**Kick-off memo: compact double-piston air cylinder**

Our customer rents small assembly and test cells by the month. Each hire brings new tooling and new operators, and units come back knocked about. They need a double-acting, double-piston pneumatic cylinder that pushes, clamps and feeds small parts and guides the tooling itself. We expect 5,000 a year.

**Performance**
- Stroke 30 mm; retracted end adjustable with hand tools over 10 mm with the tooling on.
- Theoretical force at 6 bar: 94 N out, 60 N back.
- Payload 0.44 kg (4.3 N) at the tooling face, at 500 mm/s, stopped at both ends without outside help.
- Free play when new, at full stroke: at most 0.15 mm each way at the tooling face, and 0.15 degrees of roll.
- One cycle a second for whole shifts.

**Fit**
- Retracted, within 52 x 19 x 100 mm, fittings aside; under 200 g.
- Held from above by two M3 cap screws, 40 mm apart on the centre line. The base plate continues under the tooling, so moving parts clear it by 0.5 mm.
- Tooling uses two M4 threads 35 mm apart in a face with nothing standing out, or two M3 threads 35 mm apart in its top or bottom edge.
- M5 air fittings, hexagon up to 10 mm, from either side.
- Round C-slot position switches, 4 mm class, from above or below.

**Conditions**
- Filtered air, 1.5 to 8 bar; 0 to 60 °C. The cell supplies valves, speed control, switches and guarding.
- Worn guides and seals are replaced in the customer's workshop with hand tools.

This is a middle-priced product: cost matters, but so does a unit that survives its hires.

We have CNC milling and turning, grinding and an assembly room. Regular suppliers cover castings, sheet metal, mouldings, extrusions, pressings, headed parts, springs, plating and anodising, and catalogue pneumatics.

# The design

**Force fixes the bores and the rods**

Two 10 mm pistons give 2 x 78.5 mm² x 0.6 MPa = 94 N. Two 8 mm pistons give only 60 N, so 10 mm is the smallest common bore that works. The return force then limits the rods. With 6 mm rods it is 2 x (78.5 - 28.3) x 0.6 = 60 N. With 8 mm rods it falls to 34 N. Rods of 4 mm would pull harder, but they have a fifth of the bending stiffness and leave only 0.5 mm of wall round an M3 thread in the end. I take 6 mm.

**Two rods that also guide**

Separate guide rods would widen the unit, so the piston rods do the guiding and a yoke ties them together. The tie also stops the tooling from turning. Ball bushings for a 6 mm rod are about 12 mm outside before they have a housing, and they dislike knocks. I choose oil-filled sintered bronze bushes, two to a rod, each 6 mm long.

Each pair sits in a turned aluminium cartridge with the rod seal. The bushes' outer ends are 16.3 mm apart. A split acetal ring on the piston is a third bearing, further back. At full stroke it lies 25.4 mm behind the front end of the outer bush, and the tooling face is 48.8 mm ahead of it. Radial play is 0.015 mm in the bush and 0.025 mm at the ring, so the face moves 0.015 + 0.040 x 48.8 / 25.4 = 0.09 mm each way. With both rods clamped square to the yoke, roll is 0.015 mm over a 10 mm arm, or 0.09 degrees.

Those figures hold only if the cartridge itself cannot move. Its 12 mm collar is therefore a light press fit in the housing, while its 10.93 mm body hangs free in an 11 mm seat.

The payload hardly loads the bushes. Half of 4.3 N at full reach puts about 13 N on an outer bush: 2.15 x 62.1 / 10.3. That is 0.4 MPa on its projected area.

**Stopping half a kilogram**

The moving parts weigh about 50 g. At 0.5 m/s, 0.49 kg carries 0.061 J; I design for 0.08 J, with 8 bar still driving. Air cushions would need spigots, seals and needle screws in 10 mm bores, so I use elastic stops.

Outward, a 4 mm thick ring on each rod strikes its cartridge. In soft nitrile, at about 5 MPa modulus, it would squeeze by 3 mm. In 95 Shore A polyurethane, which I take at 45 MPa, the pair acts as a spring of about 920 N/mm. It gives 0.57 mm, with some 270 N on each ring. I rate each cartridge for 330 N. That load leaves through a washer and an internal retaining ring, which covers roughly half of its groove's 11.6 mm² shoulder: about 60 MPa on the aluminium.

**Where the end screw can go**

An adjusting screw through the yoke is the obvious place, but with 10 mm of travel in an 8 mm plate it would stand out of the tooling face. Screws through the rear plugs would need two seals and equal setting. The solid web between the bores is free, so one M3 screw goes there, with its head towards the yoke.

The rods leave 14 mm between them. A 5.5 mm open spanner, 12.8 mm wide, enters from above; the 7 mm spanner for an M4 is 15.9 mm wide and does not. Twenty turns give 10 mm, and 5 mm of thread is still in the web.

The head carries a flat 10 mm anvil that meets a polyurethane pad sunk in the yoke. The pad is a solid disc, 10 x 4 mm, of about 880 N/mm. The return blow squeezes it by 0.53 mm at 460 N; I rate the screw for 500 N. With the screw set for the full stroke, smaller bumpers behind the pistons stand 0.8 mm off the rear plugs, as a back-up if the pad wears. With the pad gone they would put about 250 N on each plug. That load leaves through a retaining ring like the front one, which bears 330 N.

**A housing drawn as a profile**

Four switch slots run the whole length, two above and two below. Milling them from solid means undercut passes on every unit. At 5,000 a year an extrusion die is justified, so the housing is 6063-T6 profile, sawn, machined, honed and anodised.

The section is 46 x 17 mm. The side ports set the width: outside the bores' edges at 15 mm, each needs 5.9 mm of drilling and a face sunk 1.2 mm, which leaves 0.9 mm of metal at the rear bores and 0.4 mm at the wider front seats. A 2.5 mm cross drilling joins both chambers at each end and opens on both sides. The spare ports are shut with sunk plugs that lie flush, so nothing stands out of that side.

The rear of each bore steps down from 12 to 10 mm, and the front from 12 to 11 to 10 mm, with a lead-in at each step. The cartridge's O-ring, 11.4 mm before squeezing, passes the retaining ring's groove without touching it. The piston seal passes the cross drilling in the 11 mm part. Between slot and bore the wall is 2.0 mm, or 1.5 mm at the 11 mm seat. At the ring grooves, front and rear, it is 0.7 mm, but those stretches are outside the seals.

The length adds up from the rear: 6 mm for the plug and its retaining ring, 0.8 mm of gap, 11.6 mm of piston set, 4 mm of bumper, 30 mm of stroke, 22.2 mm of cartridge, and 2.4 mm for washer, groove and land. That makes 77 mm. A 5.5 mm gap and the 8 mm yoke bring it to 90.5 mm.

**The other pieces**

Pistons are free-cutting brass, turned with both grooves, pilot and thread in one chucking so that they run true. Their lands are 9.7 mm and never touch the bore. The rod thread is blind, so no air leaks along it. A ring magnet sits behind each piston, and a small turned holder rests on the piston's hub, so a rear blow bypasses the magnet.

Rods are cold-drawn stainless 304, ground to 5.96 mm. Their weakest section is the 2.3 mm relief behind the M3 spigot. About 500 N of tightening load and 200 N of stopping load give at most 170 MPa of tension, against a yield of 400 MPa. Each cycle swings that by ±24 MPa, or ±72 MPa at the notch, against an endurance of some 200 MPa.

The yoke is milled from 6061 bar, 44 x 15 x 8 mm. The stop screw is cold-headed, since turning its 10 mm anvil and 3 mm shank from bar would waste most of the metal. Plugs, cartridges and holders are turned 6061; bumpers and pad are moulded, and the washers are stamped from stainless.

I buy bushes, seals, guide rings, magnets, retaining rings, screws, nut and port plugs. HNBR piston and rod seals and a 120 °C magnet grade cover the heat. There are no cables. Two hoses go to the chosen side.

**Building it and opening it again**

The rear plugs slide in from behind against a shoulder, and a retaining ring holds each one. Pressed-in plugs would need no ring, but their O-rings could never be replaced. Each rod passes through its cartridge piston end first, so its spanner flats never cross the seal lips. The front bumper goes on, then the complete piston, tightened with a 2 mm key against the flats. The set slides in from the front, followed by washer and ring. Stop screw and nut come next, then the yoke with its pad.

For service, the yoke, the stop screw and the retaining ring come off, and the rod draws its cartridge out. I would replace rod, cartridge and piston as one set. At the rear, the retaining ring comes off and one of the yoke's M3 screws, turned into the plug, draws it out. Its O-ring bears on 31 mm of bore; at about 1 N per millimetre, that takes a pull of some 30 N.

**Check against the memo**

- Stroke 30 mm and adjustment 10 mm: met. Nothing stops the screw from being turned past 10 mm; it still needs a limit mark. At the innermost setting, the 6.5 mm between housing and anvil takes only one 4 mm thick spanner at a time, so the setting has to be checked again after locking.
- Force, 94 N and 60 N: met in theory. Friction, and so running at 1.5 bar, is to be tested.
- 0.44 kg at 500 mm/s: not yet met in the cold, otherwise to be tested. The sums pass at room temperature, but the polyurethane's modulus is an estimate, and at 0.08 J a pad a quarter stiffer would already exceed the screw's 500 N. Towards 0 °C it stiffens by more than that, so a softer pad or a higher-rated screw is needed before release.
- Play, 0.09 mm and 0.09 degrees, against 0.15 of each: met when new, at nominal sizes. Roll reaches its limit at 0.026 mm of radial play in the bush, so rod, bushes and collar have yet to be given tolerances.
- One cycle a second: bearing load is low; life is to be tested.
- Knocks: not shown. The extended rods yield at 2 x 400 x 20.8 / 48.8 = 340 N across the tooling face; the customer must say what blow to expect.
- Size, 46 x 17 x 90.5 mm of 52 x 19 x 100, and mass, about 175 g of 200: met.
- Base clearance: met, 1.0 mm nominal and 0.9 mm with play, for 0.5 mm asked.
- Mounting, tooling threads and M5 ports on both sides: met, at 40 and 35 mm; a 10 mm hexagon, 11.5 mm over its corners, fits the 12 mm port face. Screw heads lie 0.3 mm below the tooling face.
- Switches: the slots' 3.6 mm round base and 3.1 mm throat must be checked against the chosen switch before the die is ordered; switching is to be tested.
- 8 bar: met, with 0.8 x 5.5 / 1.5 = 3 MPa in the wall between seat and slot, against a yield of about 170 MPa; each unit is to be proof-tested at 12 bar. 0 to 60 °C: not yet met for the stops in the cold; the rest is to be tested.
- Workshop service: to be tested for guides and moving seals, as sets, because the collar's press fit has to be drawn and refitted with hand tools. At 0.02 mm of press that may take some 700 N, so a screw puller has to be designed first. Met for the rear plugs' O-rings: the plugs have 0.1 mm of clearance in their seats, and some 30 N on an M3 screw draws them.
- Cost: not costed.

Two weaknesses remain with the cell. The gap behind the yoke closes to 5.5 mm and can trap a finger, so it needs the guard. With the air vented, the yoke is free to move, so a cell that mounts the cylinder upright must keep the tooling from dropping. The memo doesn't promise that; it stays open until the customer answers.

design.py (build123d, millimetres) builds the pieces and their assembly, and ends with product, the parts list, where each made piece names the folder of its shop programs. Its other words: bodies: what moves as one, the first standing still; joins: how the copies of a body hold; joints: a tree, each at 0 in the pose drawn; after: joints that move first; holds_by: the pair that keeps a setting, or hand, or load; flexible: thin and springy; stops: copies that meet at the end of a range; order: each copy with the way it comes from, and how far; show: about six seconds of the product at work; stands: false if it is held, hung or bolted down; mounted: what a wall, door or bench holds; carries: the load of its use; yearly: how many are made in a year; spec: the ratings, loads, sizes and flows of such a product; drives: what moves each axis; tools: tool points with their payload.

FILE: design.py
"""Twin-piston guided air cylinder: two 10 mm bores, 30 mm stroke, plain bearings, 10 mm of end adjustment.

The rods run along +y from the rear face. Round pieces are built along their own z.
"""
import functools
import math

from build123d import *


# Ratings
BORE, ROD, STROKE, ADJUST = 10, 6, 30, 10
RATED_BAR, MOST_BAR, PAYLOAD_N = 6, 8, 4.3
BUMPER_BLOW_N, PAD_BLOW_N = 330, 500  # ratings of each cartridge and of the stop screw; the blows at 0.08 J and 8 bar are 270 and 460 N

# ISO metric coarse threads, with their tap drills
M3, M4, M5 = 3, 4, 5
THREAD_PITCH = {M3: 0.5, M4: 0.7, M5: 0.8}
TAP_DRILL = {M3: 2.5, M4: 3.3, M5: 4.2}
M3_CLEAR = 3.4
THREAD_MOUTH = 0.1  # countersink round a tapped hole

# Edges and fits
EDGE = 0.1  # broken edges of the end faces
LEAD, LEAD_ANGLE = 0.2, 30  # lead-in for seals and press fits, measured on the radius
CHAMFER, THREAD_TIP = 0.3, 0.4  # ends of shafts, spigots and threads
RUNNING, SLIDING, PRESS = 0.04, 0.1, 0.03  # on the diameter, all taken on the shaft; anodising closes a hole by 0.01 more

# Housing profile
WIDTH, HEIGHT, LENGTH = 46, 17, 77
BORE_PITCH = 20
CROWN_R, CROWN_DROP, CORNER_R = 20, 0.3, 0.2
# Four C-slots for round proximity switches of the 4 mm class, leaning outward
SLOT_X, SLOT_Z, SLOT_LEAN = 16.35, 6.1, 15
SLOT_R, SLOT_FLARE, SLOT_THROAT = 1.8, 7, 3.1
SLOT_SHOULDER, SLOT_RAKE, SLOT_ROOT_R, SLOT_LIP_R = 1.1, 15, 0.25, 0.15

# Mounting holes for ISO 4762 M3 screws
MOUNT_Y, MOUNT_PITCH, MOUNT_CBORE, MOUNT_EDGE = 13.5, 40, 6.5, 0.15
CBORE_DEPTH = 3.3

# Air ports M5 x 0.8 on both sides, for fittings with a 4 mm stud and a hexagon of up to 10 mm; one cross drilling joins each pair of chambers
PORT_Y, PORT_PITCH = 9, 40.5
PORT_FACE, PORT_FACE_DEPTH, PORT_THREAD, PORT_DRILLED = 12, 1.2, 4.7, 5.9
AIRWAY = 2.5
NECK = 8.4  # holder and rear bumper leave a ring of air at the rear cross drilling
BLANK_HEAD, BLANK_HEAD_H, BLANK_THREAD, BLANK_KEY, BLANK_KEY_DEPTH = 7.6, 0.7, 4, 2.5, 2.5
GASKET_D, GASKET_T, GASKET_SQUEEZE = 7.6, 0.6, 0.1

# Seats at both ends of each bore, and grooves for metric O-rings 8 x 1 and 9 x 1
SEAT = 11
# The front seat steps down twice, so that no seal is squeezed over an edge: the ring's groove lies in a mouth wider than
# the cartridge's O-ring, and the front cross drilling opens into the seat, which is wider than the piston's seal
MOUTH, SEAT_PAST_AIRWAY = 12, 0.15
O_RING_LEAD, SEAL_LEAD = 0.25, 0.4  # each lead-in opens wider than the seal that enters it
CORD, GROOVE_W, GROOVE_DEPTH = 1, 1.5, 0.8
PLUG_RING, CARTRIDGE_RING = 8, 9

# Rear plug
PLUG_HEAD, PLUG_LENGTH, PLUG_GROOVE_Z = 1.1, 4.1, 1.8
PLUG_THREAD, PLUG_DRILLED = 2.4, 3.2  # for a yoke screw, which draws the plug for service
PLUG_PLAY = 0.2  # the head alone centres the plug; its spigot stands free in the bore

# Piston set
BUMPER_T, BUMPER_BORE, BUMPER_COLLAR, BUMPER_MOUTH = 2, 5.7, 0.7, 6.6
REAR_GAP = 0.8  # the stop pad takes the return blow; the rear bumpers are its back-up
BUMPER_VENTS, VENT_W, VENT_DEPTH = 4, 1, 0.4
FRONT_BUMPER_D, FRONT_BUMPER_T, FRONT_VENTS, FRONT_VENT_R = 9.4, 4, 2, 0.35  # the rated blow squeezes it by 14%, at 7 MPa
HOLDER_STUB, HOLDER_FLANGE, HOLDER_BORE = 1.3, 1, 4
HOLDER_BARB, HOLDER_NECK_W = 6.5, 0.8
MAGNET_D, MAGNET_BORE, MAGNET_T, MAGNET_PLAY, HUB_PLAY = 9, 6, 2, 0.1, 0.2
PISTON_PLAY, PISTON_LAND, PISTON_FRONT_LAND, PISTON_PILOT = 0.3, 0.8, 1, 1  # the lands stay clear of the bore
PISTON_THREAD, PISTON_DRILLED = 6.3, 7.1
PISTON_KEY, PISTON_KEY_DEPTH, PISTON_KEY_DRILLED = 2, 1.5, 1.8  # for a 2 mm hexagon key
GUIDE_GROOVE_D, GUIDE_GROOVE_W = 8, 2.1  # for a split guide ring 10 x 8 x 2
GUIDE_W, GUIDE_PLAY, GUIDE_GAP, GUIDE_SCARF = 2, 0.05, 0.6, 45
PISTON_GROOVE_D, PISTON_GROOVE_W = 6.5, 1.8  # for a compact double-acting seal 10 x 6.5 x 1.4
PISTON_SEAL_W, PISTON_SEAL_CROWN, SEAL_SQUEEZE = 1.4, 0.9, 0.15

# Piston rod
SPIGOT, RELIEF_D, RELIEF_W = 5.5, 2.3, 1.1
ROD_THREAD, ROD_DRILLED = 6.5, 8.5
FLATS, FLATS_W, FLATS_FROM_END = 5, 4.5, 2.5  # for a 5 mm spanner

# Cartridge, with seats for sintered bushes 6 x 8 x 6 and 6 x 9 x 6 and for a rod seal 6 x 9.2 x 2.6
ROD_WAY, CARTRIDGE_GROOVE_Z = 6.3, 1
INNER_BUSH, OUTER_BUSH, BUSH_LENGTH, INNER_BUSH_Z, GREASE_ROOM = 8, 9, 6, 3, 8.3
ROD_SEAL_D, ROD_SEAL_LENGTH, ROD_SEAL_PLAY, WIPER, LIP = 9.2, 2.6, 0.3, 1, 0.45
# Its collar is a light press fit round the outer bush, so the bushes' play is the guide's only one: the yoke rolls 0.09 degrees each way
BUSH_PLAY = 0.03
COLLAR_LENGTH, COLLAR_PRESS = 7, 0.01  # anodising adds 0.01; with the ring out, the rod draws the cartridge for service
CARTRIDGE_PLAY = 0.07  # of the body; the pressed bushes and the anodising take 0.03 of it
WASHER_BORE, WASHER_T = 7.6, 0.5
# Inverted retaining ring JV 12 as it sits in its groove; its lugs point outward, so they clear rod and wiper
RING_D, RING_W, RING_T, RING_GAP, RING_TAPER = 12.6, 1.8, 0.6, 3, 0.25
RING_HOLE, RING_HOLE_R, RING_HOLE_ANGLE, RING_LUG = 1, 5.35, 27, 2.2  # for circlip pliers with 0.9 mm tips
RING_GROOVE_W, RING_LAND = 0.7, 1.2

# Yoke plate
YOKE_W, YOKE_H, YOKE_T, YOKE_R, YOKE_GAP = 44, 15, 8, 0.4, 5.5
YOKE_HOLE_PITCH = 35
YOKE_THREAD, YOKE_DRILLED = 4, 4.8
YOKE_PILOT, YOKE_CBORE = 2, 6
SCREW_LENGTH, CAP_HEAD, CAP_HEAD_H, CAP_KEY = 8, 5.5, 3, 2.5  # ISO 4762 M3

# End adjustment: an M3 stop screw with an ISO 4032 nut sits in the web, and its flat anvil meets a pad in the yoke, so the payload face stays flat.
# Screw and nut both take a 5.5 mm open spanner, 12.8 wide and 4 thick, from above between the rods, with the payload on.
STOP_LENGTH, STOP_RUN_OUT, STOP_CONE = 19.5, 2.1, 1
HEXAGON, HEXAGON_H, NUT_H = 5.5, 2, 2.4
ANVIL_D, ANVIL_T, ANVIL_R = 10, 1.2, 0.2
STOP_THREAD, STOP_DRILLED = 15.8, 16.6
PAD_D, PAD_T, PAD_RIM, PAD_RIM_T = 10, 4, 11.7, 1  # the rated blow squeezes it by 13%, at 6 MPa
PAD_SEAT, PAD_GROOVE_D, PAD_GROOVE_W = 11, 11.8, 1.1
PAD_VENT = 2.5  # takes the pad's gate scar, and lets a pin push a worn pad out
DRILL_POINT = 140

# Sizes that follow
AXIS_Z = HEIGHT / 2
BORES_X = (-BORE_PITCH / 2, BORE_PITCH / 2)
YOKE_HOLES_X = (-YOKE_HOLE_PITCH / 2, YOKE_HOLE_PITCH / 2)
MOUNTS_Y = (MOUNT_Y, MOUNT_Y + MOUNT_PITCH)
PORTS_Y = (PORT_Y, PORT_Y + PORT_PITCH)
LEAD_LENGTH = LEAD / math.tan(math.radians(LEAD_ANGLE))
ROD_D, PISTON_D, HUB_D = ROD - RUNNING, BORE - PISTON_PLAY, MAGNET_BORE - HUB_PLAY
PLUG_D, PLUG_SPIGOT_D = MOUTH - SLIDING, BORE - PLUG_PLAY
PLUG_Y = RING_LAND + RING_GROOVE_W
CARTRIDGE_D, COLLAR_D, WASHER_D = SEAT - CARTRIDGE_PLAY, MOUTH + COLLAR_PRESS, MOUTH - SLIDING
PLUG_GROOVE_D, CARTRIDGE_GROOVE_D = BORE - 2 * GROOVE_DEPTH, SEAT - 2 * GROOVE_DEPTH
PIN_D, HOLDER_LENGTH = HOLDER_BORE - RUNNING, HOLDER_STUB + HOLDER_FLANGE
HEAD_Z = HOLDER_LENGTH + MAGNET_T + MAGNET_PLAY
PISTON_GROOVE_Z = HEAD_Z + PISTON_LAND
GUIDE_GROOVE_Z = PISTON_GROOVE_Z + PISTON_GROOVE_W + PISTON_LAND
PISTON_LENGTH = GUIDE_GROOVE_Z + GUIDE_GROOVE_W + PISTON_FRONT_LAND
PISTON_Y = PLUG_Y + PLUG_LENGTH + REAR_GAP + BUMPER_T - HOLDER_STUB
BUMPER_Y = PISTON_Y + PISTON_LENGTH
CARTRIDGE_Y = BUMPER_Y + FRONT_BUMPER_T + STROKE
RING_Y = LENGTH - RING_LAND - RING_GROOVE_W
WASHER_Y = RING_Y - WASHER_T
CARTRIDGE_LENGTH = WASHER_Y - CARTRIDGE_Y
COLLAR_Z = CARTRIDGE_LENGTH - COLLAR_LENGTH
MOUTH_DEPTH = LENGTH - CARTRIDGE_Y - COLLAR_Z
FRONT_SEAT_DEPTH = LENGTH - PORTS_Y[1] + AIRWAY / 2 + SEAT_PAST_AIRWAY
# The steps of a bore from each end face inward: diameter, depth from, depth to, width of the lead-in
REAR_STEPS = ((MOUTH, 0, PLUG_Y + PLUG_HEAD, LEAD), (BORE, PLUG_Y + PLUG_HEAD, LENGTH / 2, O_RING_LEAD))
FRONT_STEPS = ((MOUTH, 0, MOUTH_DEPTH, LEAD), (SEAT, MOUTH_DEPTH, FRONT_SEAT_DEPTH, O_RING_LEAD), (BORE, FRONT_SEAT_DEPTH, LENGTH / 2, SEAL_LEAD))
ROD_SEAL_Z = CARTRIDGE_LENGTH - ROD_SEAL_LENGTH - ROD_SEAL_PLAY
OUTER_BUSH_Z = ROD_SEAL_Z - BUSH_LENGTH
YOKE_Y = LENGTH + YOKE_GAP
ROD_Y = BUMPER_Y - PISTON_PILOT - SPIGOT
ROD_LENGTH = YOKE_Y + YOKE_PILOT - ROD_Y
STOP_Y = LENGTH + NUT_H + STOP_RUN_OUT
STOP_HEAD_H = HEXAGON_H + ANVIL_T
PAD_SEAT_DEPTH = STOP_Y + STOP_HEAD_H + PAD_T - YOKE_Y
PUSH_AREA = 2 * math.pi / 4 * BORE**2
RATED_N, MOST_N = round(PUSH_AREA * RATED_BAR / 10), round(PUSH_AREA * MOST_BAR / 10)

UP = (Align.CENTER, Align.CENTER, Align.MIN)
DOWN = (Align.CENTER, Align.CENTER, Align.MAX)


def rim(part, d, z):
    """The round edge of diameter d at height z."""
    return [e for e in part.edges().filter_by(GeomType.CIRCLE) if abs(2 * e.radius - d) < 1e-4 and abs(e.arc_center.Z - z) < 1e-4]


def lead_length(big, small):
    return (big - small) / 2 / math.tan(math.radians(LEAD_ANGLE))


def point_length(d):
    return d / 2 / math.tan(math.radians(DRILL_POINT / 2))


def drilled(d, depth, mouth=0.0, angle=45, point=False):
    """The tool for a hole that goes down from z = 0, with a chamfer of width mouth at angle to its axis."""
    with BuildPart() as hole:
        Cylinder(d / 2, depth, align=DOWN)
        if mouth:
            Cone(d / 2, d / 2 + mouth, mouth / math.tan(math.radians(angle)), align=DOWN)
        if point:
            with Locations((0, 0, -depth)):
                Cone(0, d / 2, point_length(d), align=DOWN)
    return hole.part


def tapped(size, thread, depth, point=True):
    """The tool for a blind tapped hole that goes down from z = 0."""
    thread_part, core = drilled(size, thread, THREAD_MOUTH), drilled(TAP_DRILL[size], depth, point=point)
    with BuildPart() as hole:
        add([thread_part, core])
    return hole.part


@functools.cache
def slot_sketch():
    """A sensor slot, upright, about the centre of its round base."""
    half = SLOT_THROAT / 2
    with BuildSketch() as slot:
        with BuildLine():
            base = CenterArc((0, 0), SLOT_R, 270, 90 - SLOT_FLARE)
            shoulder = PolarLine((half, SLOT_SHOULDER), SLOT_R, -SLOT_RAKE, mode=Mode.PRIVATE)
            wall = IntersectingLine(base @ 1, base % 1, shoulder)
            Polyline(wall @ 1, (half, SLOT_SHOULDER), (half, SLOT_Z), (0, SLOT_Z))
            mirror(about=Plane.YZ)
        make_face()
        fillet(slot.vertices().group_by(lambda v: round(abs(v.X), 3))[-1], SLOT_ROOT_R)
    return slot.sketch


@functools.cache
def housing_sketch():
    """The outline of the extruded profile."""
    land = (WIDTH / 2 - math.sqrt(CROWN_DROP * (2 * CROWN_R - CROWN_DROP)), HEIGHT / 2)
    corner = (WIDTH / 2, HEIGHT / 2 - CROWN_DROP)
    slot, across = slot_sketch(), Vector(1, 0).rotate(Axis.Z, -SLOT_LEAN)
    with BuildSketch() as profile:
        with BuildLine():
            RadiusArc(land, corner, CROWN_R)
            Polyline(corner, (WIDTH / 2, 0), (0, 0), (0, HEIGHT / 2), land)
        make_face()
        fillet(profile.vertices().group_by(Axis.X)[-1].sort_by(Axis.Y)[-1], CORNER_R)
        with Locations(Location((SLOT_X, SLOT_Z), -SLOT_LEAN)):
            add(slot, mode=Mode.SUBTRACT)
        lips = [v for v in profile.vertices() if abs(abs((Vector(v) - Vector(SLOT_X, SLOT_Z)).dot(across)) - SLOT_THROAT / 2) < 1e-4]
        fillet(lips, SLOT_LIP_R)
        mirror(about=Plane.YZ)
        mirror(about=Plane.XZ)
    return profile.sketch


def make_housing():
    """Origin: the middle of the rear face."""
    outline = housing_sketch()
    rear, front = Plane.XZ, Plane((0, LENGTH, 0), x_dir=(1, 0, 0), z_dir=(0, 1, 0))
    steps = [(end.offset(-start), drilled(d, stop - start, lead, LEAD_ANGLE))
             for end, rows in ((rear, REAR_STEPS), (front, FRONT_STEPS)) for d, start, stop, lead in rows]
    counterbore = drilled(MOUNT_CBORE, CBORE_DEPTH, MOUNT_EDGE)
    port, stop = tapped(M5, PORT_THREAD, PORT_DRILLED, point=False), tapped(M3, STOP_THREAD, STOP_DRILLED)
    with BuildPart() as housing:
        with BuildSketch(rear):
            add(outline)
        extrude(amount=-LENGTH)
        chamfer(housing.faces().filter_by(Axis.Y).edges(), EDGE)
        # Honed bores, with their seats and a lead-in at each step
        for level, step in steps:
            with Locations(level), GridLocations(BORE_PITCH, 0, 2, 1):
                add(step, mode=Mode.SUBTRACT)
        # Grooves for the retaining rings
        for end in (rear, front):
            with Locations(end.offset(-RING_LAND)), GridLocations(BORE_PITCH, 0, 2, 1):
                Cylinder(RING_D / 2, RING_GROOVE_W, align=DOWN, mode=Mode.SUBTRACT)
        # Mounting holes
        with Locations(*[(0, y, HEIGHT / 2) for y in MOUNTS_Y]):
            add(counterbore, mode=Mode.SUBTRACT)
            Hole(M3_CLEAR / 2, HEIGHT)
        # Ports and cross drillings
        for side in (-1, 1):
            with Locations(*[Plane((side * (WIDTH / 2 - PORT_FACE_DEPTH), y, 0), z_dir=(side, 0, 0)) for y in PORTS_Y]):
                Cylinder(PORT_FACE / 2, PORT_FACE_DEPTH, align=UP, mode=Mode.SUBTRACT)
                add(port, mode=Mode.SUBTRACT)
        with Locations(*[Plane.YZ.shift_origin((0, y, 0)) for y in PORTS_Y]):
            Cylinder(AIRWAY / 2, WIDTH, mode=Mode.SUBTRACT)
        # Thread for the stop screw
        with Locations(front):
            add(stop, mode=Mode.SUBTRACT)
    return housing.part


def make_rear_plug():
    """It sits between the mouth's shoulder and a retaining ring."""
    draw_thread = tapped(M3, PLUG_THREAD, PLUG_DRILLED, point=False)
    with BuildPart() as plug:
        with BuildSketch(Plane.XZ):
            Polygon((0, 0), (PLUG_D / 2, 0), (PLUG_D / 2, PLUG_HEAD),
                    (PLUG_SPIGOT_D / 2, PLUG_HEAD), (PLUG_SPIGOT_D / 2, PLUG_LENGTH), (0, PLUG_LENGTH), align=None)
            with Locations((PLUG_GROOVE_D / 2, PLUG_GROOVE_Z)):
                Rectangle(CORD, GROOVE_W, align=Align.MIN, mode=Mode.SUBTRACT)
        revolve(axis=Axis.Z)
        chamfer(rim(plug, PLUG_D, 0) + rim(plug, PLUG_D, PLUG_HEAD), EDGE)
        chamfer(rim(plug, PLUG_SPIGOT_D, PLUG_LENGTH), CHAMFER)
        with Locations(Plane((0, 0, 0), z_dir=(0, 0, -1))):
            add(draw_thread, mode=Mode.SUBTRACT)
    return plug.part


def make_piston_rod():
    end_thread = tapped(M3, ROD_THREAD, ROD_DRILLED)
    with BuildPart() as rod:
        with BuildSketch(Plane.XZ):
            Polygon((0, 0), (M3 / 2, 0), (M3 / 2, SPIGOT - RELIEF_W), (RELIEF_D / 2, SPIGOT - RELIEF_W), (RELIEF_D / 2, SPIGOT),
                    (ROD_D / 2 - LEAD, SPIGOT), (ROD_D / 2, SPIGOT + LEAD_LENGTH), (ROD_D / 2, ROD_LENGTH), (0, ROD_LENGTH), align=None)
        revolve(axis=Axis.Z)
        chamfer(rim(rod, M3, 0), THREAD_TIP)
        chamfer(rim(rod, ROD_D, ROD_LENGTH), CHAMFER)
        with Locations((0, 0, ROD_LENGTH)):
            add(end_thread, mode=Mode.SUBTRACT)
        with Locations((0, 0, ROD_LENGTH - FLATS_FROM_END)), PolarLocations(FLATS / 2, 2):
            Box(ROD, ROD, FLATS_W, align=(Align.MIN, Align.CENTER, Align.MAX), mode=Mode.SUBTRACT)
    return rod.part


def make_piston():
    """A pin for the holder, a hub for the magnet, and a head grooved for seal and guide ring. The thread is blind, so no air passes along it.
    The key's socket in the pin stays open through holder and bumper."""
    pilot, rod_thread = drilled(ROD, PISTON_PILOT, LEAD), tapped(M3, PISTON_THREAD, PISTON_DRILLED, point=False)
    with BuildPart() as piston:
        with BuildSketch(Plane.XZ):
            Polygon((0, 0), (PIN_D / 2 - LEAD, 0), (PIN_D / 2, LEAD_LENGTH), (PIN_D / 2, HOLDER_LENGTH), (HUB_D / 2, HOLDER_LENGTH),
                    (HUB_D / 2, HEAD_Z), (PISTON_D / 2, HEAD_Z), (PISTON_D / 2, PISTON_LENGTH), (0, PISTON_LENGTH), align=None)
            for root, z, width in ((PISTON_GROOVE_D, PISTON_GROOVE_Z, PISTON_GROOVE_W), (GUIDE_GROOVE_D, GUIDE_GROOVE_Z, GUIDE_GROOVE_W)):
                with Locations((root / 2, z)):
                    Rectangle(BORE / 2, width, align=Align.MIN, mode=Mode.SUBTRACT)
        revolve(axis=Axis.Z)
        chamfer(rim(piston, PISTON_D, HEAD_Z) + rim(piston, HUB_D, HOLDER_LENGTH), LEAD)
        chamfer(rim(piston, PISTON_D, PISTON_LENGTH), EDGE)
        with Locations((0, 0, PISTON_LENGTH)):
            add(pilot, mode=Mode.SUBTRACT)
        with Locations((0, 0, PISTON_LENGTH - PISTON_PILOT)):
            add(rod_thread, mode=Mode.SUBTRACT)
        Cylinder(PISTON_KEY / 2, PISTON_KEY_DRILLED, align=UP, mode=Mode.SUBTRACT)
        with BuildSketch():
            RegularPolygon(PISTON_KEY / 2, 6, major_radius=False)
        extrude(amount=PISTON_KEY_DEPTH, mode=Mode.SUBTRACT)
    return piston.part


def make_magnet_holder():
    """It stops on the piston's hub, so a blow passes the magnet by. The rear bumper snaps over its barb."""
    with BuildPart() as holder:
        Cylinder(ROD_D / 2, HOLDER_STUB, align=UP)
        Cylinder(HOLDER_BARB / 2, HOLDER_STUB - HOLDER_NECK_W, align=UP)
        with Locations((0, 0, HOLDER_STUB)):
            Cylinder(NECK / 2, HOLDER_FLANGE, align=UP)
        chamfer(rim(holder, HOLDER_BARB, 0) + rim(holder, NECK, HOLDER_LENGTH), LEAD)
        with Locations((0, 0, HOLDER_LENGTH)):
            CounterSinkHole(HOLDER_BORE / 2, HOLDER_BORE / 2 + CHAMFER, HOLDER_LENGTH, 90)
    return holder.part


def make_bumper():
    """The rear bumper. Its vents let air reach the whole piston while it lies against the plug."""
    with BuildPart() as bumper:
        Cylinder(NECK / 2, BUMPER_T, align=UP)
        with Locations((0, 0, BUMPER_T)):
            CounterBoreHole(BUMPER_BORE / 2, BUMPER_MOUTH / 2, BUMPER_T - BUMPER_COLLAR, BUMPER_T)
        with Locations((0, 0, BUMPER_T)), PolarLocations(NECK / 2, BUMPER_VENTS):
            Box(NECK / 2, VENT_W, VENT_DEPTH, align=DOWN, mode=Mode.SUBTRACT)
    return bumper.part


def make_front_bumper():
    """A solid ring that strikes with its whole face; half-round vents let the air in behind it."""
    with BuildPart() as bumper:
        Cylinder(FRONT_BUMPER_D / 2, FRONT_BUMPER_T, align=UP)
        Hole(BUMPER_BORE / 2)
        with Locations((0, 0, FRONT_BUMPER_T)), PolarLocations(FRONT_BUMPER_D / 2, FRONT_VENTS, start_angle=90):
            Cylinder(FRONT_VENT_R, FRONT_BUMPER_D / 2, rotation=(0, 90, 0), mode=Mode.SUBTRACT)
    return bumper.part


def cartridge_bore():
    """Radius and height of each corner of the cartridge's stepped bore, from its mouth to the inner bush's shoulder."""
    inner_end = INNER_BUSH_Z + BUSH_LENGTH
    return [(ROD_SEAL_D / 2 + LEAD, CARTRIDGE_LENGTH), (ROD_SEAL_D / 2, CARTRIDGE_LENGTH - LEAD_LENGTH),
            (ROD_SEAL_D / 2, ROD_SEAL_Z), (OUTER_BUSH / 2, ROD_SEAL_Z - lead_length(ROD_SEAL_D, OUTER_BUSH)),
            (OUTER_BUSH / 2, OUTER_BUSH_Z), (GREASE_ROOM / 2, OUTER_BUSH_Z),
            (GREASE_ROOM / 2, inner_end + lead_length(GREASE_ROOM, INNER_BUSH)), (INNER_BUSH / 2, inner_end), (INNER_BUSH / 2, INNER_BUSH_Z)]


def make_cartridge():
    with BuildPart() as cartridge:
        with BuildSketch(Plane.XZ):
            Polygon((ROD_WAY / 2, 0), (CARTRIDGE_D / 2 - LEAD, 0), (CARTRIDGE_D / 2, LEAD_LENGTH), (CARTRIDGE_D / 2, COLLAR_Z),
                    (COLLAR_D / 2 - EDGE, COLLAR_Z), (COLLAR_D / 2, COLLAR_Z + CHAMFER), (COLLAR_D / 2, CARTRIDGE_LENGTH),
                    *cartridge_bore(), (ROD_WAY / 2, INNER_BUSH_Z), align=None)
            with Locations((CARTRIDGE_GROOVE_D / 2, CARTRIDGE_GROOVE_Z)):
                Rectangle(CORD, GROOVE_W, align=Align.MIN, mode=Mode.SUBTRACT)
        revolve(axis=Axis.Z)
        chamfer(rim(cartridge, COLLAR_D, CARTRIDGE_LENGTH), EDGE)
    return cartridge.part


def make_backing_washer():
    with BuildPart() as washer:
        with BuildSketch():
            Circle(WASHER_D / 2)
            Circle(WASHER_BORE / 2, mode=Mode.SUBTRACT)
        extrude(amount=WASHER_T)
    return washer.part


def make_yoke_plate():
    """Origin: the middle of the face toward the housing."""
    rear, front = Plane.XZ, Plane((0, YOKE_T, 0), x_dir=(1, 0, 0), z_dir=(0, 1, 0))
    pilot, pad_seat = drilled(ROD, YOKE_PILOT, CHAMFER), drilled(PAD_SEAT, PAD_SEAT_DEPTH, CHAMFER)
    counterbore, edge_thread = drilled(YOKE_CBORE, CBORE_DEPTH, MOUNT_EDGE), tapped(M3, YOKE_THREAD, YOKE_DRILLED, point=False)
    with BuildPart() as yoke:
        with BuildSketch(rear):
            RectangleRounded(YOKE_W, YOKE_H, YOKE_R)
        extrude(amount=-YOKE_T)
        chamfer(yoke.faces().filter_by(Axis.Y).edges(), EDGE)
        # Pilots for the rods and the undercut seat of the stop pad
        with Locations(rear.offset(-PAD_SEAT_DEPTH)):
            Cylinder(PAD_GROOVE_D / 2, PAD_GROOVE_W, align=UP, mode=Mode.SUBTRACT)
        with Locations(rear):
            add(pad_seat, mode=Mode.SUBTRACT)
            with GridLocations(BORE_PITCH, 0, 2, 1):
                add(pilot, mode=Mode.SUBTRACT)
        # Sunk screws for the rods, the pad's vent, and two M4 threads for the payload
        with Locations(front), GridLocations(BORE_PITCH, 0, 2, 1):
            add(counterbore, mode=Mode.SUBTRACT)
            Hole(M3_CLEAR / 2, YOKE_T)
        with Locations(front):
            CounterSinkHole(PAD_VENT / 2, PAD_VENT / 2 + EDGE, YOKE_T, 90)
        for face in (rear, front):
            with Locations(face), GridLocations(YOKE_HOLE_PITCH, 0, 2, 1):
                CounterSinkHole(M4 / 2, M4 / 2 + THREAD_MOUTH, YOKE_T, 90)
        # Two M3 threads on top; the same underneath
        for side in (1, -1):
            with Locations(*[Plane((x, YOKE_T / 2, side * YOKE_H / 2), z_dir=(0, 0, side)) for x in YOKE_HOLES_X]):
                add(edge_thread, mode=Mode.SUBTRACT)
    return yoke.part


def make_stop_pad():
    """Its rim snaps into the yoke; its body has room to bulge."""
    with BuildPart() as pad:
        Cylinder(PAD_D / 2, PAD_T, align=UP)
        Cylinder(PAD_RIM / 2, PAD_RIM_T, align=UP)
    return pad.part


def make_stop_screw():
    """A flat anvil as wide as the pad, over a hexagon. Origin: the hexagon's underside."""
    with BuildPart() as screw:
        Cylinder(M3 / 2, STOP_LENGTH, align=DOWN)
        chamfer(rim(screw, M3, -STOP_LENGTH), THREAD_TIP)
        Cone(M3 / 2, M3 / 2 + STOP_CONE, STOP_CONE, align=DOWN)
        with BuildSketch():
            RegularPolygon(HEXAGON / 2, 6, major_radius=False)
        extrude(amount=HEXAGON_H)
        with Locations((0, 0, HEXAGON_H)):
            Cylinder(ANVIL_D / 2, ANVIL_T, align=UP)
        fillet(rim(screw, ANVIL_D, HEXAGON_H) + rim(screw, ANVIL_D, STOP_HEAD_H), ANVIL_R)
    return screw.part


# Bought parts; the seals are drawn unsqueezed, so that they stand into what they press on
def make_o_ring(groove_d):
    """Stretched on to the root of its groove."""
    with BuildPart() as ring:
        Torus((groove_d + CORD) / 2, CORD / 2)
    return ring.part


def make_piston_seal():
    """A round bead that sits in the groove, and a narrow crown that runs in the bore; the middle plane is z = 0."""
    inside, outside = PISTON_GROOVE_D / 2 - SEAL_SQUEEZE, BORE / 2 + SEAL_SQUEEZE
    with BuildPart() as seal:
        with BuildSketch(Plane.XZ):
            with Locations(((inside + outside) / 2, 0)):
                SlotOverall(outside - inside, PISTON_SEAL_CROWN)
            with Locations((inside + PISTON_SEAL_W / 2, 0)):
                Circle(PISTON_SEAL_W / 2)
        revolve(axis=Axis.Z)
    return seal.part


def make_guide_ring():
    """It is sprung into its groove at a slanted cut, and is the rod's rear bearing; the middle plane is z = 0."""
    with BuildPart() as ring:
        Cylinder((BORE - GUIDE_PLAY) / 2, GUIDE_W)
        Hole(GUIDE_GROOVE_D / 2)
        with Locations((BORE / 2, 0, 0)):
            Box(BORE / 2, GUIDE_GAP, 2 * GUIDE_W, rotation=(GUIDE_SCARF, 0, 0), mode=Mode.SUBTRACT)
    return ring.part


def make_rod_seal():
    """A U-cup that opens toward the piston, with a wiper lip that points outward."""
    inside, outside, waist = ROD_D / 2, ROD_SEAL_D / 2, ROD_SEAL_LENGTH / 2
    with BuildPart() as seal:
        with BuildSketch(Plane.XZ):
            Polygon((inside + LIP / 2, 0), (inside + LIP * 1.2, waist - LIP / 2), (outside - LIP * 1.2, waist - LIP / 2), (outside - LIP / 2, 0),
                    (outside + SEAL_SQUEEZE, LIP), (outside, waist), (outside, ROD_SEAL_LENGTH), (WASHER_BORE / 2 - EDGE, ROD_SEAL_LENGTH),
                    (inside + LIP / 2, ROD_SEAL_LENGTH + WIPER), (inside - SEAL_SQUEEZE / 2, ROD_SEAL_LENGTH + WIPER), (inside + EDGE, ROD_SEAL_LENGTH),
                    (inside + EDGE, waist), (inside - SEAL_SQUEEZE, LIP), align=None)
        revolve(axis=Axis.Z)
    return seal.part


def make_bush(seat):
    """Pressed in on a sizing pin that passes through both bushes, and leaves them in line and at size."""
    with BuildPart() as bush:
        Cylinder((seat + PRESS) / 2, BUSH_LENGTH, align=UP)
        chamfer(bush.edges().filter_by(GeomType.CIRCLE), EDGE * 1.5)
        Hole((ROD_D + BUSH_PLAY) / 2)
    return bush.part


def make_magnet():
    with BuildPart() as magnet:
        Cylinder(MAGNET_D / 2, MAGNET_T, align=UP)
        Hole(MAGNET_BORE / 2)
    return magnet.part


def make_retaining_ring():
    with BuildPart() as ring:
        with BuildSketch():
            with Locations((0, -RING_TAPER)):
                Circle(RING_D / 2 - RING_TAPER)
            ends = PolarLocations(RING_HOLE_R, 2, 90 - RING_HOLE_ANGLE, 2 * RING_HOLE_ANGLE, endpoint=True).local_locations
            with Locations(ends):
                Rectangle(RING_D / 4, RING_LUG)
            Circle(RING_D / 2, mode=Mode.INTERSECT)
            Circle(RING_D / 2 - RING_W, mode=Mode.SUBTRACT)
            Rectangle(RING_GAP, RING_D, align=(Align.CENTER, Align.MIN), mode=Mode.SUBTRACT)
            with Locations(ends):
                Circle(RING_HOLE / 2, mode=Mode.SUBTRACT)
        extrude(amount=RING_T)
    return ring.part


def make_socket_screw(size, length, head, head_h, key, key_depth):
    with BuildPart() as screw:
        Cylinder(head / 2, head_h, align=UP)
        Cylinder(size / 2, length, align=DOWN)
        chamfer(rim(screw, head, head_h), head_h / 10)
        chamfer(rim(screw, size, -length), THREAD_PITCH[size] * 0.7)
        with BuildSketch(Plane.XY.offset(head_h)):
            RegularPolygon(key / 2, 6, major_radius=False)
        extrude(amount=-key_depth, mode=Mode.SUBTRACT)
    return screw.part


def make_lock_nut():
    with BuildPart() as nut:
        with BuildSketch():
            RegularPolygon(HEXAGON / 2, 6, major_radius=False)
        extrude(amount=NUT_H)
        with BuildSketch(Plane.XZ):
            Polygon((0, 0), (HEXAGON / 2, 0), (HEXAGON / 2 + NUT_H * 0.65, NUT_H / 2), (HEXAGON / 2, NUT_H), (0, NUT_H), align=None)
        revolve(axis=Axis.Z, mode=Mode.INTERSECT)
        Hole(M3 / 2)
    return nut.part


def make_gasket():
    with BuildPart() as gasket:
        Cylinder(GASKET_D / 2, GASKET_T, align=UP)
        Hole(M5 / 2)
    return gasket.part


def forward(x, y):
    """A place on a bore's line, with the piece's z along the stroke."""
    return Location((x, y, AXIS_Z), (-90, 0, 0))


def backward(x, y):
    return Location((x, y, AXIS_Z), (90, 0, 0))


def spare_port(y, above_face):
    return Location((PORT_FACE_DEPTH - WIDTH / 2 - above_face, y, AXIS_Z), (0, -90, 0))


if __name__ == "__main__":
    rear_plug, rod, piston, holder, bumper = make_rear_plug(), make_piston_rod(), make_piston(), make_magnet_holder(), make_bumper()
    cartridge, washer, ring, magnet = make_cartridge(), make_backing_washer(), make_retaining_ring(), make_magnet()
    plug_o_ring, cartridge_o_ring = make_o_ring(PLUG_GROOVE_D), make_o_ring(CARTRIDGE_GROOVE_D)
    piston_seal, rod_seal, inner_bush, outer_bush = make_piston_seal(), make_rod_seal(), make_bush(INNER_BUSH), make_bush(OUTER_BUSH)
    yoke_screw = make_socket_screw(M3, SCREW_LENGTH, CAP_HEAD, CAP_HEAD_H, CAP_KEY, CAP_HEAD_H * 0.55)
    front_bumper, guide_ring = make_front_bumper(), make_guide_ring()
    blanking_plug, gasket = make_socket_screw(M5, BLANK_THREAD, BLANK_HEAD, BLANK_HEAD_H, BLANK_KEY, BLANK_KEY_DEPTH), make_gasket()
    assembly = Compound(children=[
        Location((0, 0, AXIS_Z)) * make_housing(),  # Housing-1
        *[forward(x, PLUG_Y) * rear_plug for x in BORES_X],  # Rear plug
        *[forward(x, PLUG_Y + PLUG_GROOVE_Z + GROOVE_W / 2) * plug_o_ring for x in BORES_X],  # Plug O-ring
        *[forward(x, CARTRIDGE_Y) * cartridge for x in BORES_X],  # Cartridge
        *[forward(x, CARTRIDGE_Y + CARTRIDGE_GROOVE_Z + GROOVE_W / 2) * cartridge_o_ring for x in BORES_X],  # Cartridge O-ring
        *[forward(x, CARTRIDGE_Y + INNER_BUSH_Z) * inner_bush for x in BORES_X],  # Inner bush
        *[forward(x, CARTRIDGE_Y + OUTER_BUSH_Z) * outer_bush for x in BORES_X],  # Outer bush
        *[forward(x, WASHER_Y - ROD_SEAL_LENGTH) * rod_seal for x in BORES_X],  # Rod seal
        *[forward(x, WASHER_Y) * washer for x in BORES_X],  # Backing washer
        *[place * ring for place in (*[forward(x, RING_Y) for x in BORES_X], *[backward(x, PLUG_Y) for x in BORES_X])],  # Retaining ring
        *[spare_port(y, 0) * gasket for y in PORTS_Y],  # Gasket
        *[spare_port(y, GASKET_T - GASKET_SQUEEZE) * blanking_plug for y in PORTS_Y],  # Blanking plug
        *[forward(x, ROD_Y) * rod for x in BORES_X],  # Piston rod
        *[forward(x, PISTON_Y) * piston for x in BORES_X],  # Piston
        *[forward(x, PISTON_Y + PISTON_GROOVE_Z + PISTON_GROOVE_W / 2) * piston_seal for x in BORES_X],  # Piston seal
        *[forward(x, PISTON_Y + GUIDE_GROOVE_Z + GUIDE_GROOVE_W / 2) * guide_ring for x in BORES_X],  # Guide ring
        *[forward(x, PISTON_Y + HOLDER_LENGTH) * magnet for x in BORES_X],  # Magnet
        *[forward(x, PISTON_Y) * holder for x in BORES_X],  # Magnet holder
        *[backward(x, PISTON_Y + HOLDER_STUB) * bumper for x in BORES_X],  # Bumper
        *[forward(x, BUMPER_Y) * front_bumper for x in BORES_X],  # Front bumper
        Location((0, YOKE_Y, AXIS_Z)) * make_yoke_plate(),  # Yoke plate-1
        *[forward(x, YOKE_Y + YOKE_T - CBORE_DEPTH) * yoke_screw for x in BORES_X],  # Yoke screw
        backward(0, YOKE_Y + PAD_SEAT_DEPTH) * make_stop_pad(),  # Stop pad-1
        forward(0, STOP_Y) * make_stop_screw(),  # Stop screw-1
        forward(0, LENGTH) * make_lock_nut(),  # Lock nut-1
    ])

FRONT, REAR, LEFT, RIGHT = [0, 1, 0], [0, -1, 0], [-1, 0, 0], [1, 0, 0]
SIDES = (1, 2)
ADJUST_ANGLE, SLACKEN = round(ADJUST / THREAD_PITCH[M3] * 360), 180


def both(*names):
    return [f"{name}-{n}" for name in names for n in SIDES]


def thread(male, size, start, end):
    return [{"male": male, "d": size, "pitch": THREAD_PITCH[size], "from": [0, 0, start], "to": [0, 0, end]}]


def put(copies, way, travel):
    return {"put": [copies] if isinstance(copies, str) else copies, "from": way, "travel": travel}


def piston_set(n):
    """The rod goes through its cartridge piston end first, so that the flats never pass the seal's lips.
    The piston is tightened by its socket, against the flats. The set goes in greased, and a sleeve round the rod presses the collar to its shoulder."""
    return [
        {"group": f"plug {n}", "steps": [{"put": [f"Rear plug-{n}"]}, put(f"Plug O-ring-{n}", FRONT, 5)]},
        put(f"@plug {n}", REAR, 10),
        put(f"Retaining ring-{n + 2}", REAR, 8),  # 1 and 2 are the front ones
        {"group": f"piston {n}", "steps": [
            {"put": [f"Piston-{n}"]}, put(f"Guide ring-{n}", FRONT, 5), put(f"Piston seal-{n}", REAR, 10),
            put(f"Magnet-{n}", REAR, 8), put(f"Magnet holder-{n}", REAR, 5), put(f"Bumper-{n}", REAR, 5)]},
        {"group": f"rod set {n}", "steps": [
            {"put": [f"Cartridge-{n}"]}, put(f"Inner bush-{n}", FRONT, 25), put(f"Outer bush-{n}", FRONT, 12), put(f"Rod seal-{n}", FRONT, 6),
            put(f"Cartridge O-ring-{n}", REAR, 7), put(f"Piston rod-{n}", FRONT, 72), put(f"Front bumper-{n}", REAR, 14),
            put(f"@piston {n}", REAR, 12)]},
        put(f"@rod set {n}", FRONT, 75),
    ]


def spare_port_set(n):
    return [{"group": f"blank {n}", "steps": [{"put": [f"Blanking plug-{n}"]}, put(f"Gasket-{n}", RIGHT, 5)]}, put(f"@blank {n}", LEFT, 8)]


product = {
    "name": "Twin-piston guided air cylinder, 10 mm bores, 30 mm stroke",
    "yearly": 5000,
    "pieces": {
        "Housing": {"folder": "housing", "material": "aluminium 6063-T6", "finish": "anodised aluminium",
                    "threads": [{"male": False, "d": M3, "pitch": THREAD_PITCH[M3], "from": [0, LENGTH, 0], "to": [0, LENGTH - STOP_THREAD, 0]},
                                *[{"male": False, "d": M5, "pitch": THREAD_PITCH[M5], "from": [side * (WIDTH / 2 - PORT_FACE_DEPTH), y, 0],
                                   "to": [side * (WIDTH / 2 - PORT_FACE_DEPTH - PORT_THREAD), y, 0]} for side in (-1, 1) for y in PORTS_Y]]},
        "Rear plug": {"folder": "rear_plug", "material": "aluminium 6061-T6", "finish": "aluminium"},
        "Cartridge": {"folder": "cartridge", "material": "aluminium 6061-T6", "finish": "aluminium"},
        "Backing washer": {"folder": "backing_washer", "material": "stainless steel 304", "finish": "stainless steel"},
        # The rods are cold-drawn, with a yield strength of 400 MPa; the grade named is the plain one
        "Piston rod": {"folder": "piston_rod", "material": "stainless steel 304", "finish": "stainless steel", "threads": thread(True, M3, 0, SPIGOT - RELIEF_W)},
        "Piston": {"folder": "piston", "material": "brass C360", "finish": "brass",
                   "threads": thread(False, M3, PISTON_LENGTH - PISTON_PILOT, PISTON_LENGTH - PISTON_PILOT - PISTON_THREAD)},
        "Magnet holder": {"folder": "magnet_holder", "material": "aluminium 6061-T6", "finish": "aluminium"},
        "Bumper": {"folder": "bumper", "material": "TPU", "finish": "black rubber"},  # 95 Shore A
        "Front bumper": {"folder": "front_bumper", "material": "TPU", "finish": "black rubber"},  # 95 Shore A
        "Yoke plate": {"folder": "yoke_plate", "material": "aluminium 6061-T6", "finish": "anodised aluminium"},
        "Stop pad": {"folder": "stop_pad", "material": "TPU", "finish": "black rubber"},  # 95 Shore A
        "Stop screw": {"folder": "stop_screw", "material": "stainless steel 304", "finish": "stainless steel",
                       "threads": thread(True, M3, -STOP_LENGTH, -STOP_CONE - THREAD_PITCH[M3])},
        "Plug O-ring": {"bought": f"ORING {PLUG_RING}x{CORD}", "material": "rubber NBR", "finish": "black rubber"},
        "Cartridge O-ring": {"bought": f"ORING {CARTRIDGE_RING}x{CORD}", "material": "rubber NBR", "finish": "black rubber"},
        "Piston seal": {"bought": "double-acting pneumatic piston seal 10 x 6.5 x 1.4, HNBR", "material": "rubber NBR", "finish": "black rubber", "grams": 0.1},
        "Guide ring": {"bought": "split piston guide ring 10 x 8 x 2, acetal with PTFE", "material": "acetal (POM)", "finish": "white plastic", "grams": 0.1, "flexible": True},
        "Rod seal": {"bought": "pneumatic rod lip seal with wiper 6 x 9.2 x 2.6, HNBR", "material": "rubber NBR", "finish": "black rubber", "grams": 0.1},
        "Inner bush": {"bought": "oil-filled sintered bronze bush 6 x 8 x 6", "material": "sintered bronze", "finish": "bronze", "grams": 0.9},
        "Outer bush": {"bought": "oil-filled sintered bronze bush 6 x 9 x 6", "material": "sintered bronze", "finish": "bronze", "grams": 1.4},
        "Magnet": {"bought": "ring magnet 9 x 6 x 2, NdFeB N42H (120 C), axially magnetised", "material": "NdFeB", "finish": "nickel", "grams": 0.5},
        "Retaining ring": {"bought": "inverted retaining ring for bores JV 12 (circlip with plier holes), nickel-plated", "material": "spring steel", "finish": "nickel", "grams": 0.25, "flexible": True},
        "Blanking plug": {"bought": "low-head blanking screw plug M5, hexagon socket", "material": "steel", "finish": "zinc steel", "grams": 0.8, "threads": thread(True, M5, 0, -BLANK_THREAD)},
        # The gasket's steel core, which limits the squeeze, is drawn as one with its rubber
        "Gasket": {"bought": "flat sealing gasket for M5 ports, NBR-faced", "material": "rubber NBR", "finish": "black rubber", "grams": 0.02},
        "Yoke screw": {"bought": f"ISO4762 M{M3}x{SCREW_LENGTH}", "finish": "zinc steel"},
        "Lock nut": {"bought": f"ISO4032 M{M3}", "finish": "zinc steel"},
    },
    "bodies": {
        "housing": ["Housing-1"],
        "slide": ["Yoke plate-1", "Stop pad-1", *both("Bumper", "Front bumper", "Piston rod", "Piston", "Piston seal", "Guide ring", "Magnet", "Magnet holder", "Yoke screw")],
        "stop screw": ["Stop screw-1"],
        "lock nut": ["Lock nut-1"],
    },
    "joins": [
        *[[f"{bush}-{n}", f"Cartridge-{n}", "press"] for bush in ("Inner bush", "Outer bush") for n in SIDES],
        *[[copy, "Housing-1", "press"] for copy in both("Cartridge")],
        *[[f"Retaining ring-{n}", "Housing-1", "snap"] for n in (1, 2, 3, 4)],  # two in front, two behind the rear plugs
        *[[f"Guide ring-{n}", f"Piston-{n}", "snap"] for n in SIDES],
        *[[f"Piston-{n}", f"Piston rod-{n}", "glue"] for n in SIDES],  # screwed to the shoulder at 0.3 N m, with threadlocker
        *[[f"{part}-{n}", f"Piston-{n}", "glue"] for part in ("Magnet", "Magnet holder") for n in SIDES],
        *[[f"Bumper-{n}", f"Magnet holder-{n}", "snap"] for n in SIDES],
        *[[f"Front bumper-{n}", f"Piston rod-{n}", "press"] for n in SIDES],  # stretched on, and captive between piston and cartridge
        *[[f"Yoke screw-{n}", f"Piston rod-{n}", "glue"] for n in SIDES],  # 0.9 N m, with a threadlocker that can be undone
        ["Stop pad-1", "Yoke plate-1", "snap"],
    ],
    "joints": [
        # The gap between yoke and housing closes to 5.5 mm, so the host machine guards it
        {"name": "stroke", "type": "slide", "on": "housing", "moves": "slide", "at": [BORES_X[1], CARTRIDGE_Y + OUTER_BUSH_Z, AXIS_Z], "axis": FRONT, "range": [0, STROKE]},
        # The range is the rated 10 mm; the screw has no stop there, and 5 mm of it are still in the web
        {"name": "end adjustment", "type": "screw", "on": "housing", "moves": "stop screw", "at": [0, LENGTH, AXIS_Z], "axis": FRONT, "pitch": THREAD_PITCH[M3],
         "range": [0, ADJUST_ANGLE], "after": {"stroke": STROKE, "lock": SLACKEN}, "holds_by": ["Lock nut-1", "Housing-1"]},
        # The nut jams on the housing wherever the screw stands; its range is given for the screw right out
        {"name": "lock", "type": "screw", "on": "stop screw", "moves": "lock nut", "at": [0, LENGTH, AXIS_Z], "axis": FRONT, "pitch": THREAD_PITCH[M3],
         "range": [-ADJUST_ANGLE, 2 * SLACKEN], "after": {"stroke": STROKE, "end adjustment": ADJUST_ANGLE}},
    ],
    "stops": [
        {"joint": "stroke", "at": 0, "between": ["Stop pad-1", "Stop screw-1"]},
        *[{"joint": "stroke", "at": STROKE, "between": [f"Front bumper-{n}", f"Cartridge-{n}"]} for n in SIDES],
        {"joint": "lock", "at": -ADJUST_ANGLE, "between": ["Lock nut-1", "Housing-1"]},
    ],
    # Supply: air at 1.5 to 8 bar from a valve outside, to the two ports on the right; the rear one pushes out, the front one pulls back (60 N at 6 bar).
    # There is no electric part: proximity switches for the slots are sold apart.
    # Both pistons drive, and the ratings are those of the outward stroke; the speed is what the stops bear with the full payload
    "drives": [{"joint": "stroke", "by": ["Housing-1", "Piston-1"], "rated": RATED_N, "peak": MOST_N, "speed": 500}],
    "tools": [{"on": "Yoke plate-1", "at": [0, YOKE_Y + YOKE_T, AXIS_Z], "payload_kg": round(PAYLOAD_N / 9.81, 2)}],
    "order": [
        {"put": ["Housing-1"]},
        *piston_set(1), *piston_set(2),
        put(both("Backing washer"), FRONT, 14),
        put(both("Retaining ring"), FRONT, 14),
        {"group": "stop", "steps": [{"put": ["Stop screw-1"]}, put("Lock nut-1", REAR, 22)]},
        put("@stop", FRONT, 28),
        {"group": "yoke", "steps": [{"put": ["Yoke plate-1"]}, put("Stop pad-1", REAR, 5)]},
        put("@yoke", FRONT, 8),
        put(both("Yoke screw"), FRONT, 14),
        *spare_port_set(1), *spare_port_set(2),
    ],
    "show": [
        {"move": {"stroke": STROKE}, "seconds": 0.9},
        {"move": {"stroke": 0}, "seconds": 0.9},
        {"move": {"stroke": STROKE}, "seconds": 0.9},
        {"move": {"lock": SLACKEN}, "seconds": 0.3},
        {"move": {"end adjustment": ADJUST_ANGLE, "lock": SLACKEN - ADJUST_ANGLE}, "seconds": 1.3},
        {"move": {"lock": -ADJUST_ANGLE}, "seconds": 0.3},
        {"move": {"stroke": ADJUST}, "seconds": 0.7},
        {"move": {"stroke": STROKE}, "seconds": 0.7},
    ],
    "carries": [{"on": ["Yoke plate-1"], "newtons": PAYLOAD_N}],
    "stands": False,
    "mounted": ["Housing-1"],
    "spec": {
        "size": [WIDTH, YOKE_Y + YOKE_T, HEIGHT],
        "grams": 175,
        "mates": [["Housing-1", "M5"], ["Yoke plate-1", "M3"], ["Yoke plate-1", "M4"]],
        "loads": [{"in": "Housing-1", "bar": MOST_BAR}, {"joint": "stroke", "newtons": MOST_N},
                  {"on": "Stop screw-1", "newtons": PAD_BLOW_N, "way": REAR, "at": [0, STOP_Y + STOP_HEAD_H, AXIS_Z]},
                  {"on": "Cartridge-1", "newtons": BUMPER_BLOW_N, "way": FRONT, "at": [BORES_X[0], CARTRIDGE_Y, AXIS_Z]}],
        # Air leaves by the port it came in by; each "out" is the far chamber that the port must reach
        "flows": [
            {"of": "air", "bar": MOST_BAR, "in": [WIDTH / 2 - PORT_FACE_DEPTH - 1, y, AXIS_Z], "out": [BORES_X[0] - (BORE + NECK) / 4, y, AXIS_Z], "bore": 1} for y in PORTS_Y
        ],
    },
}
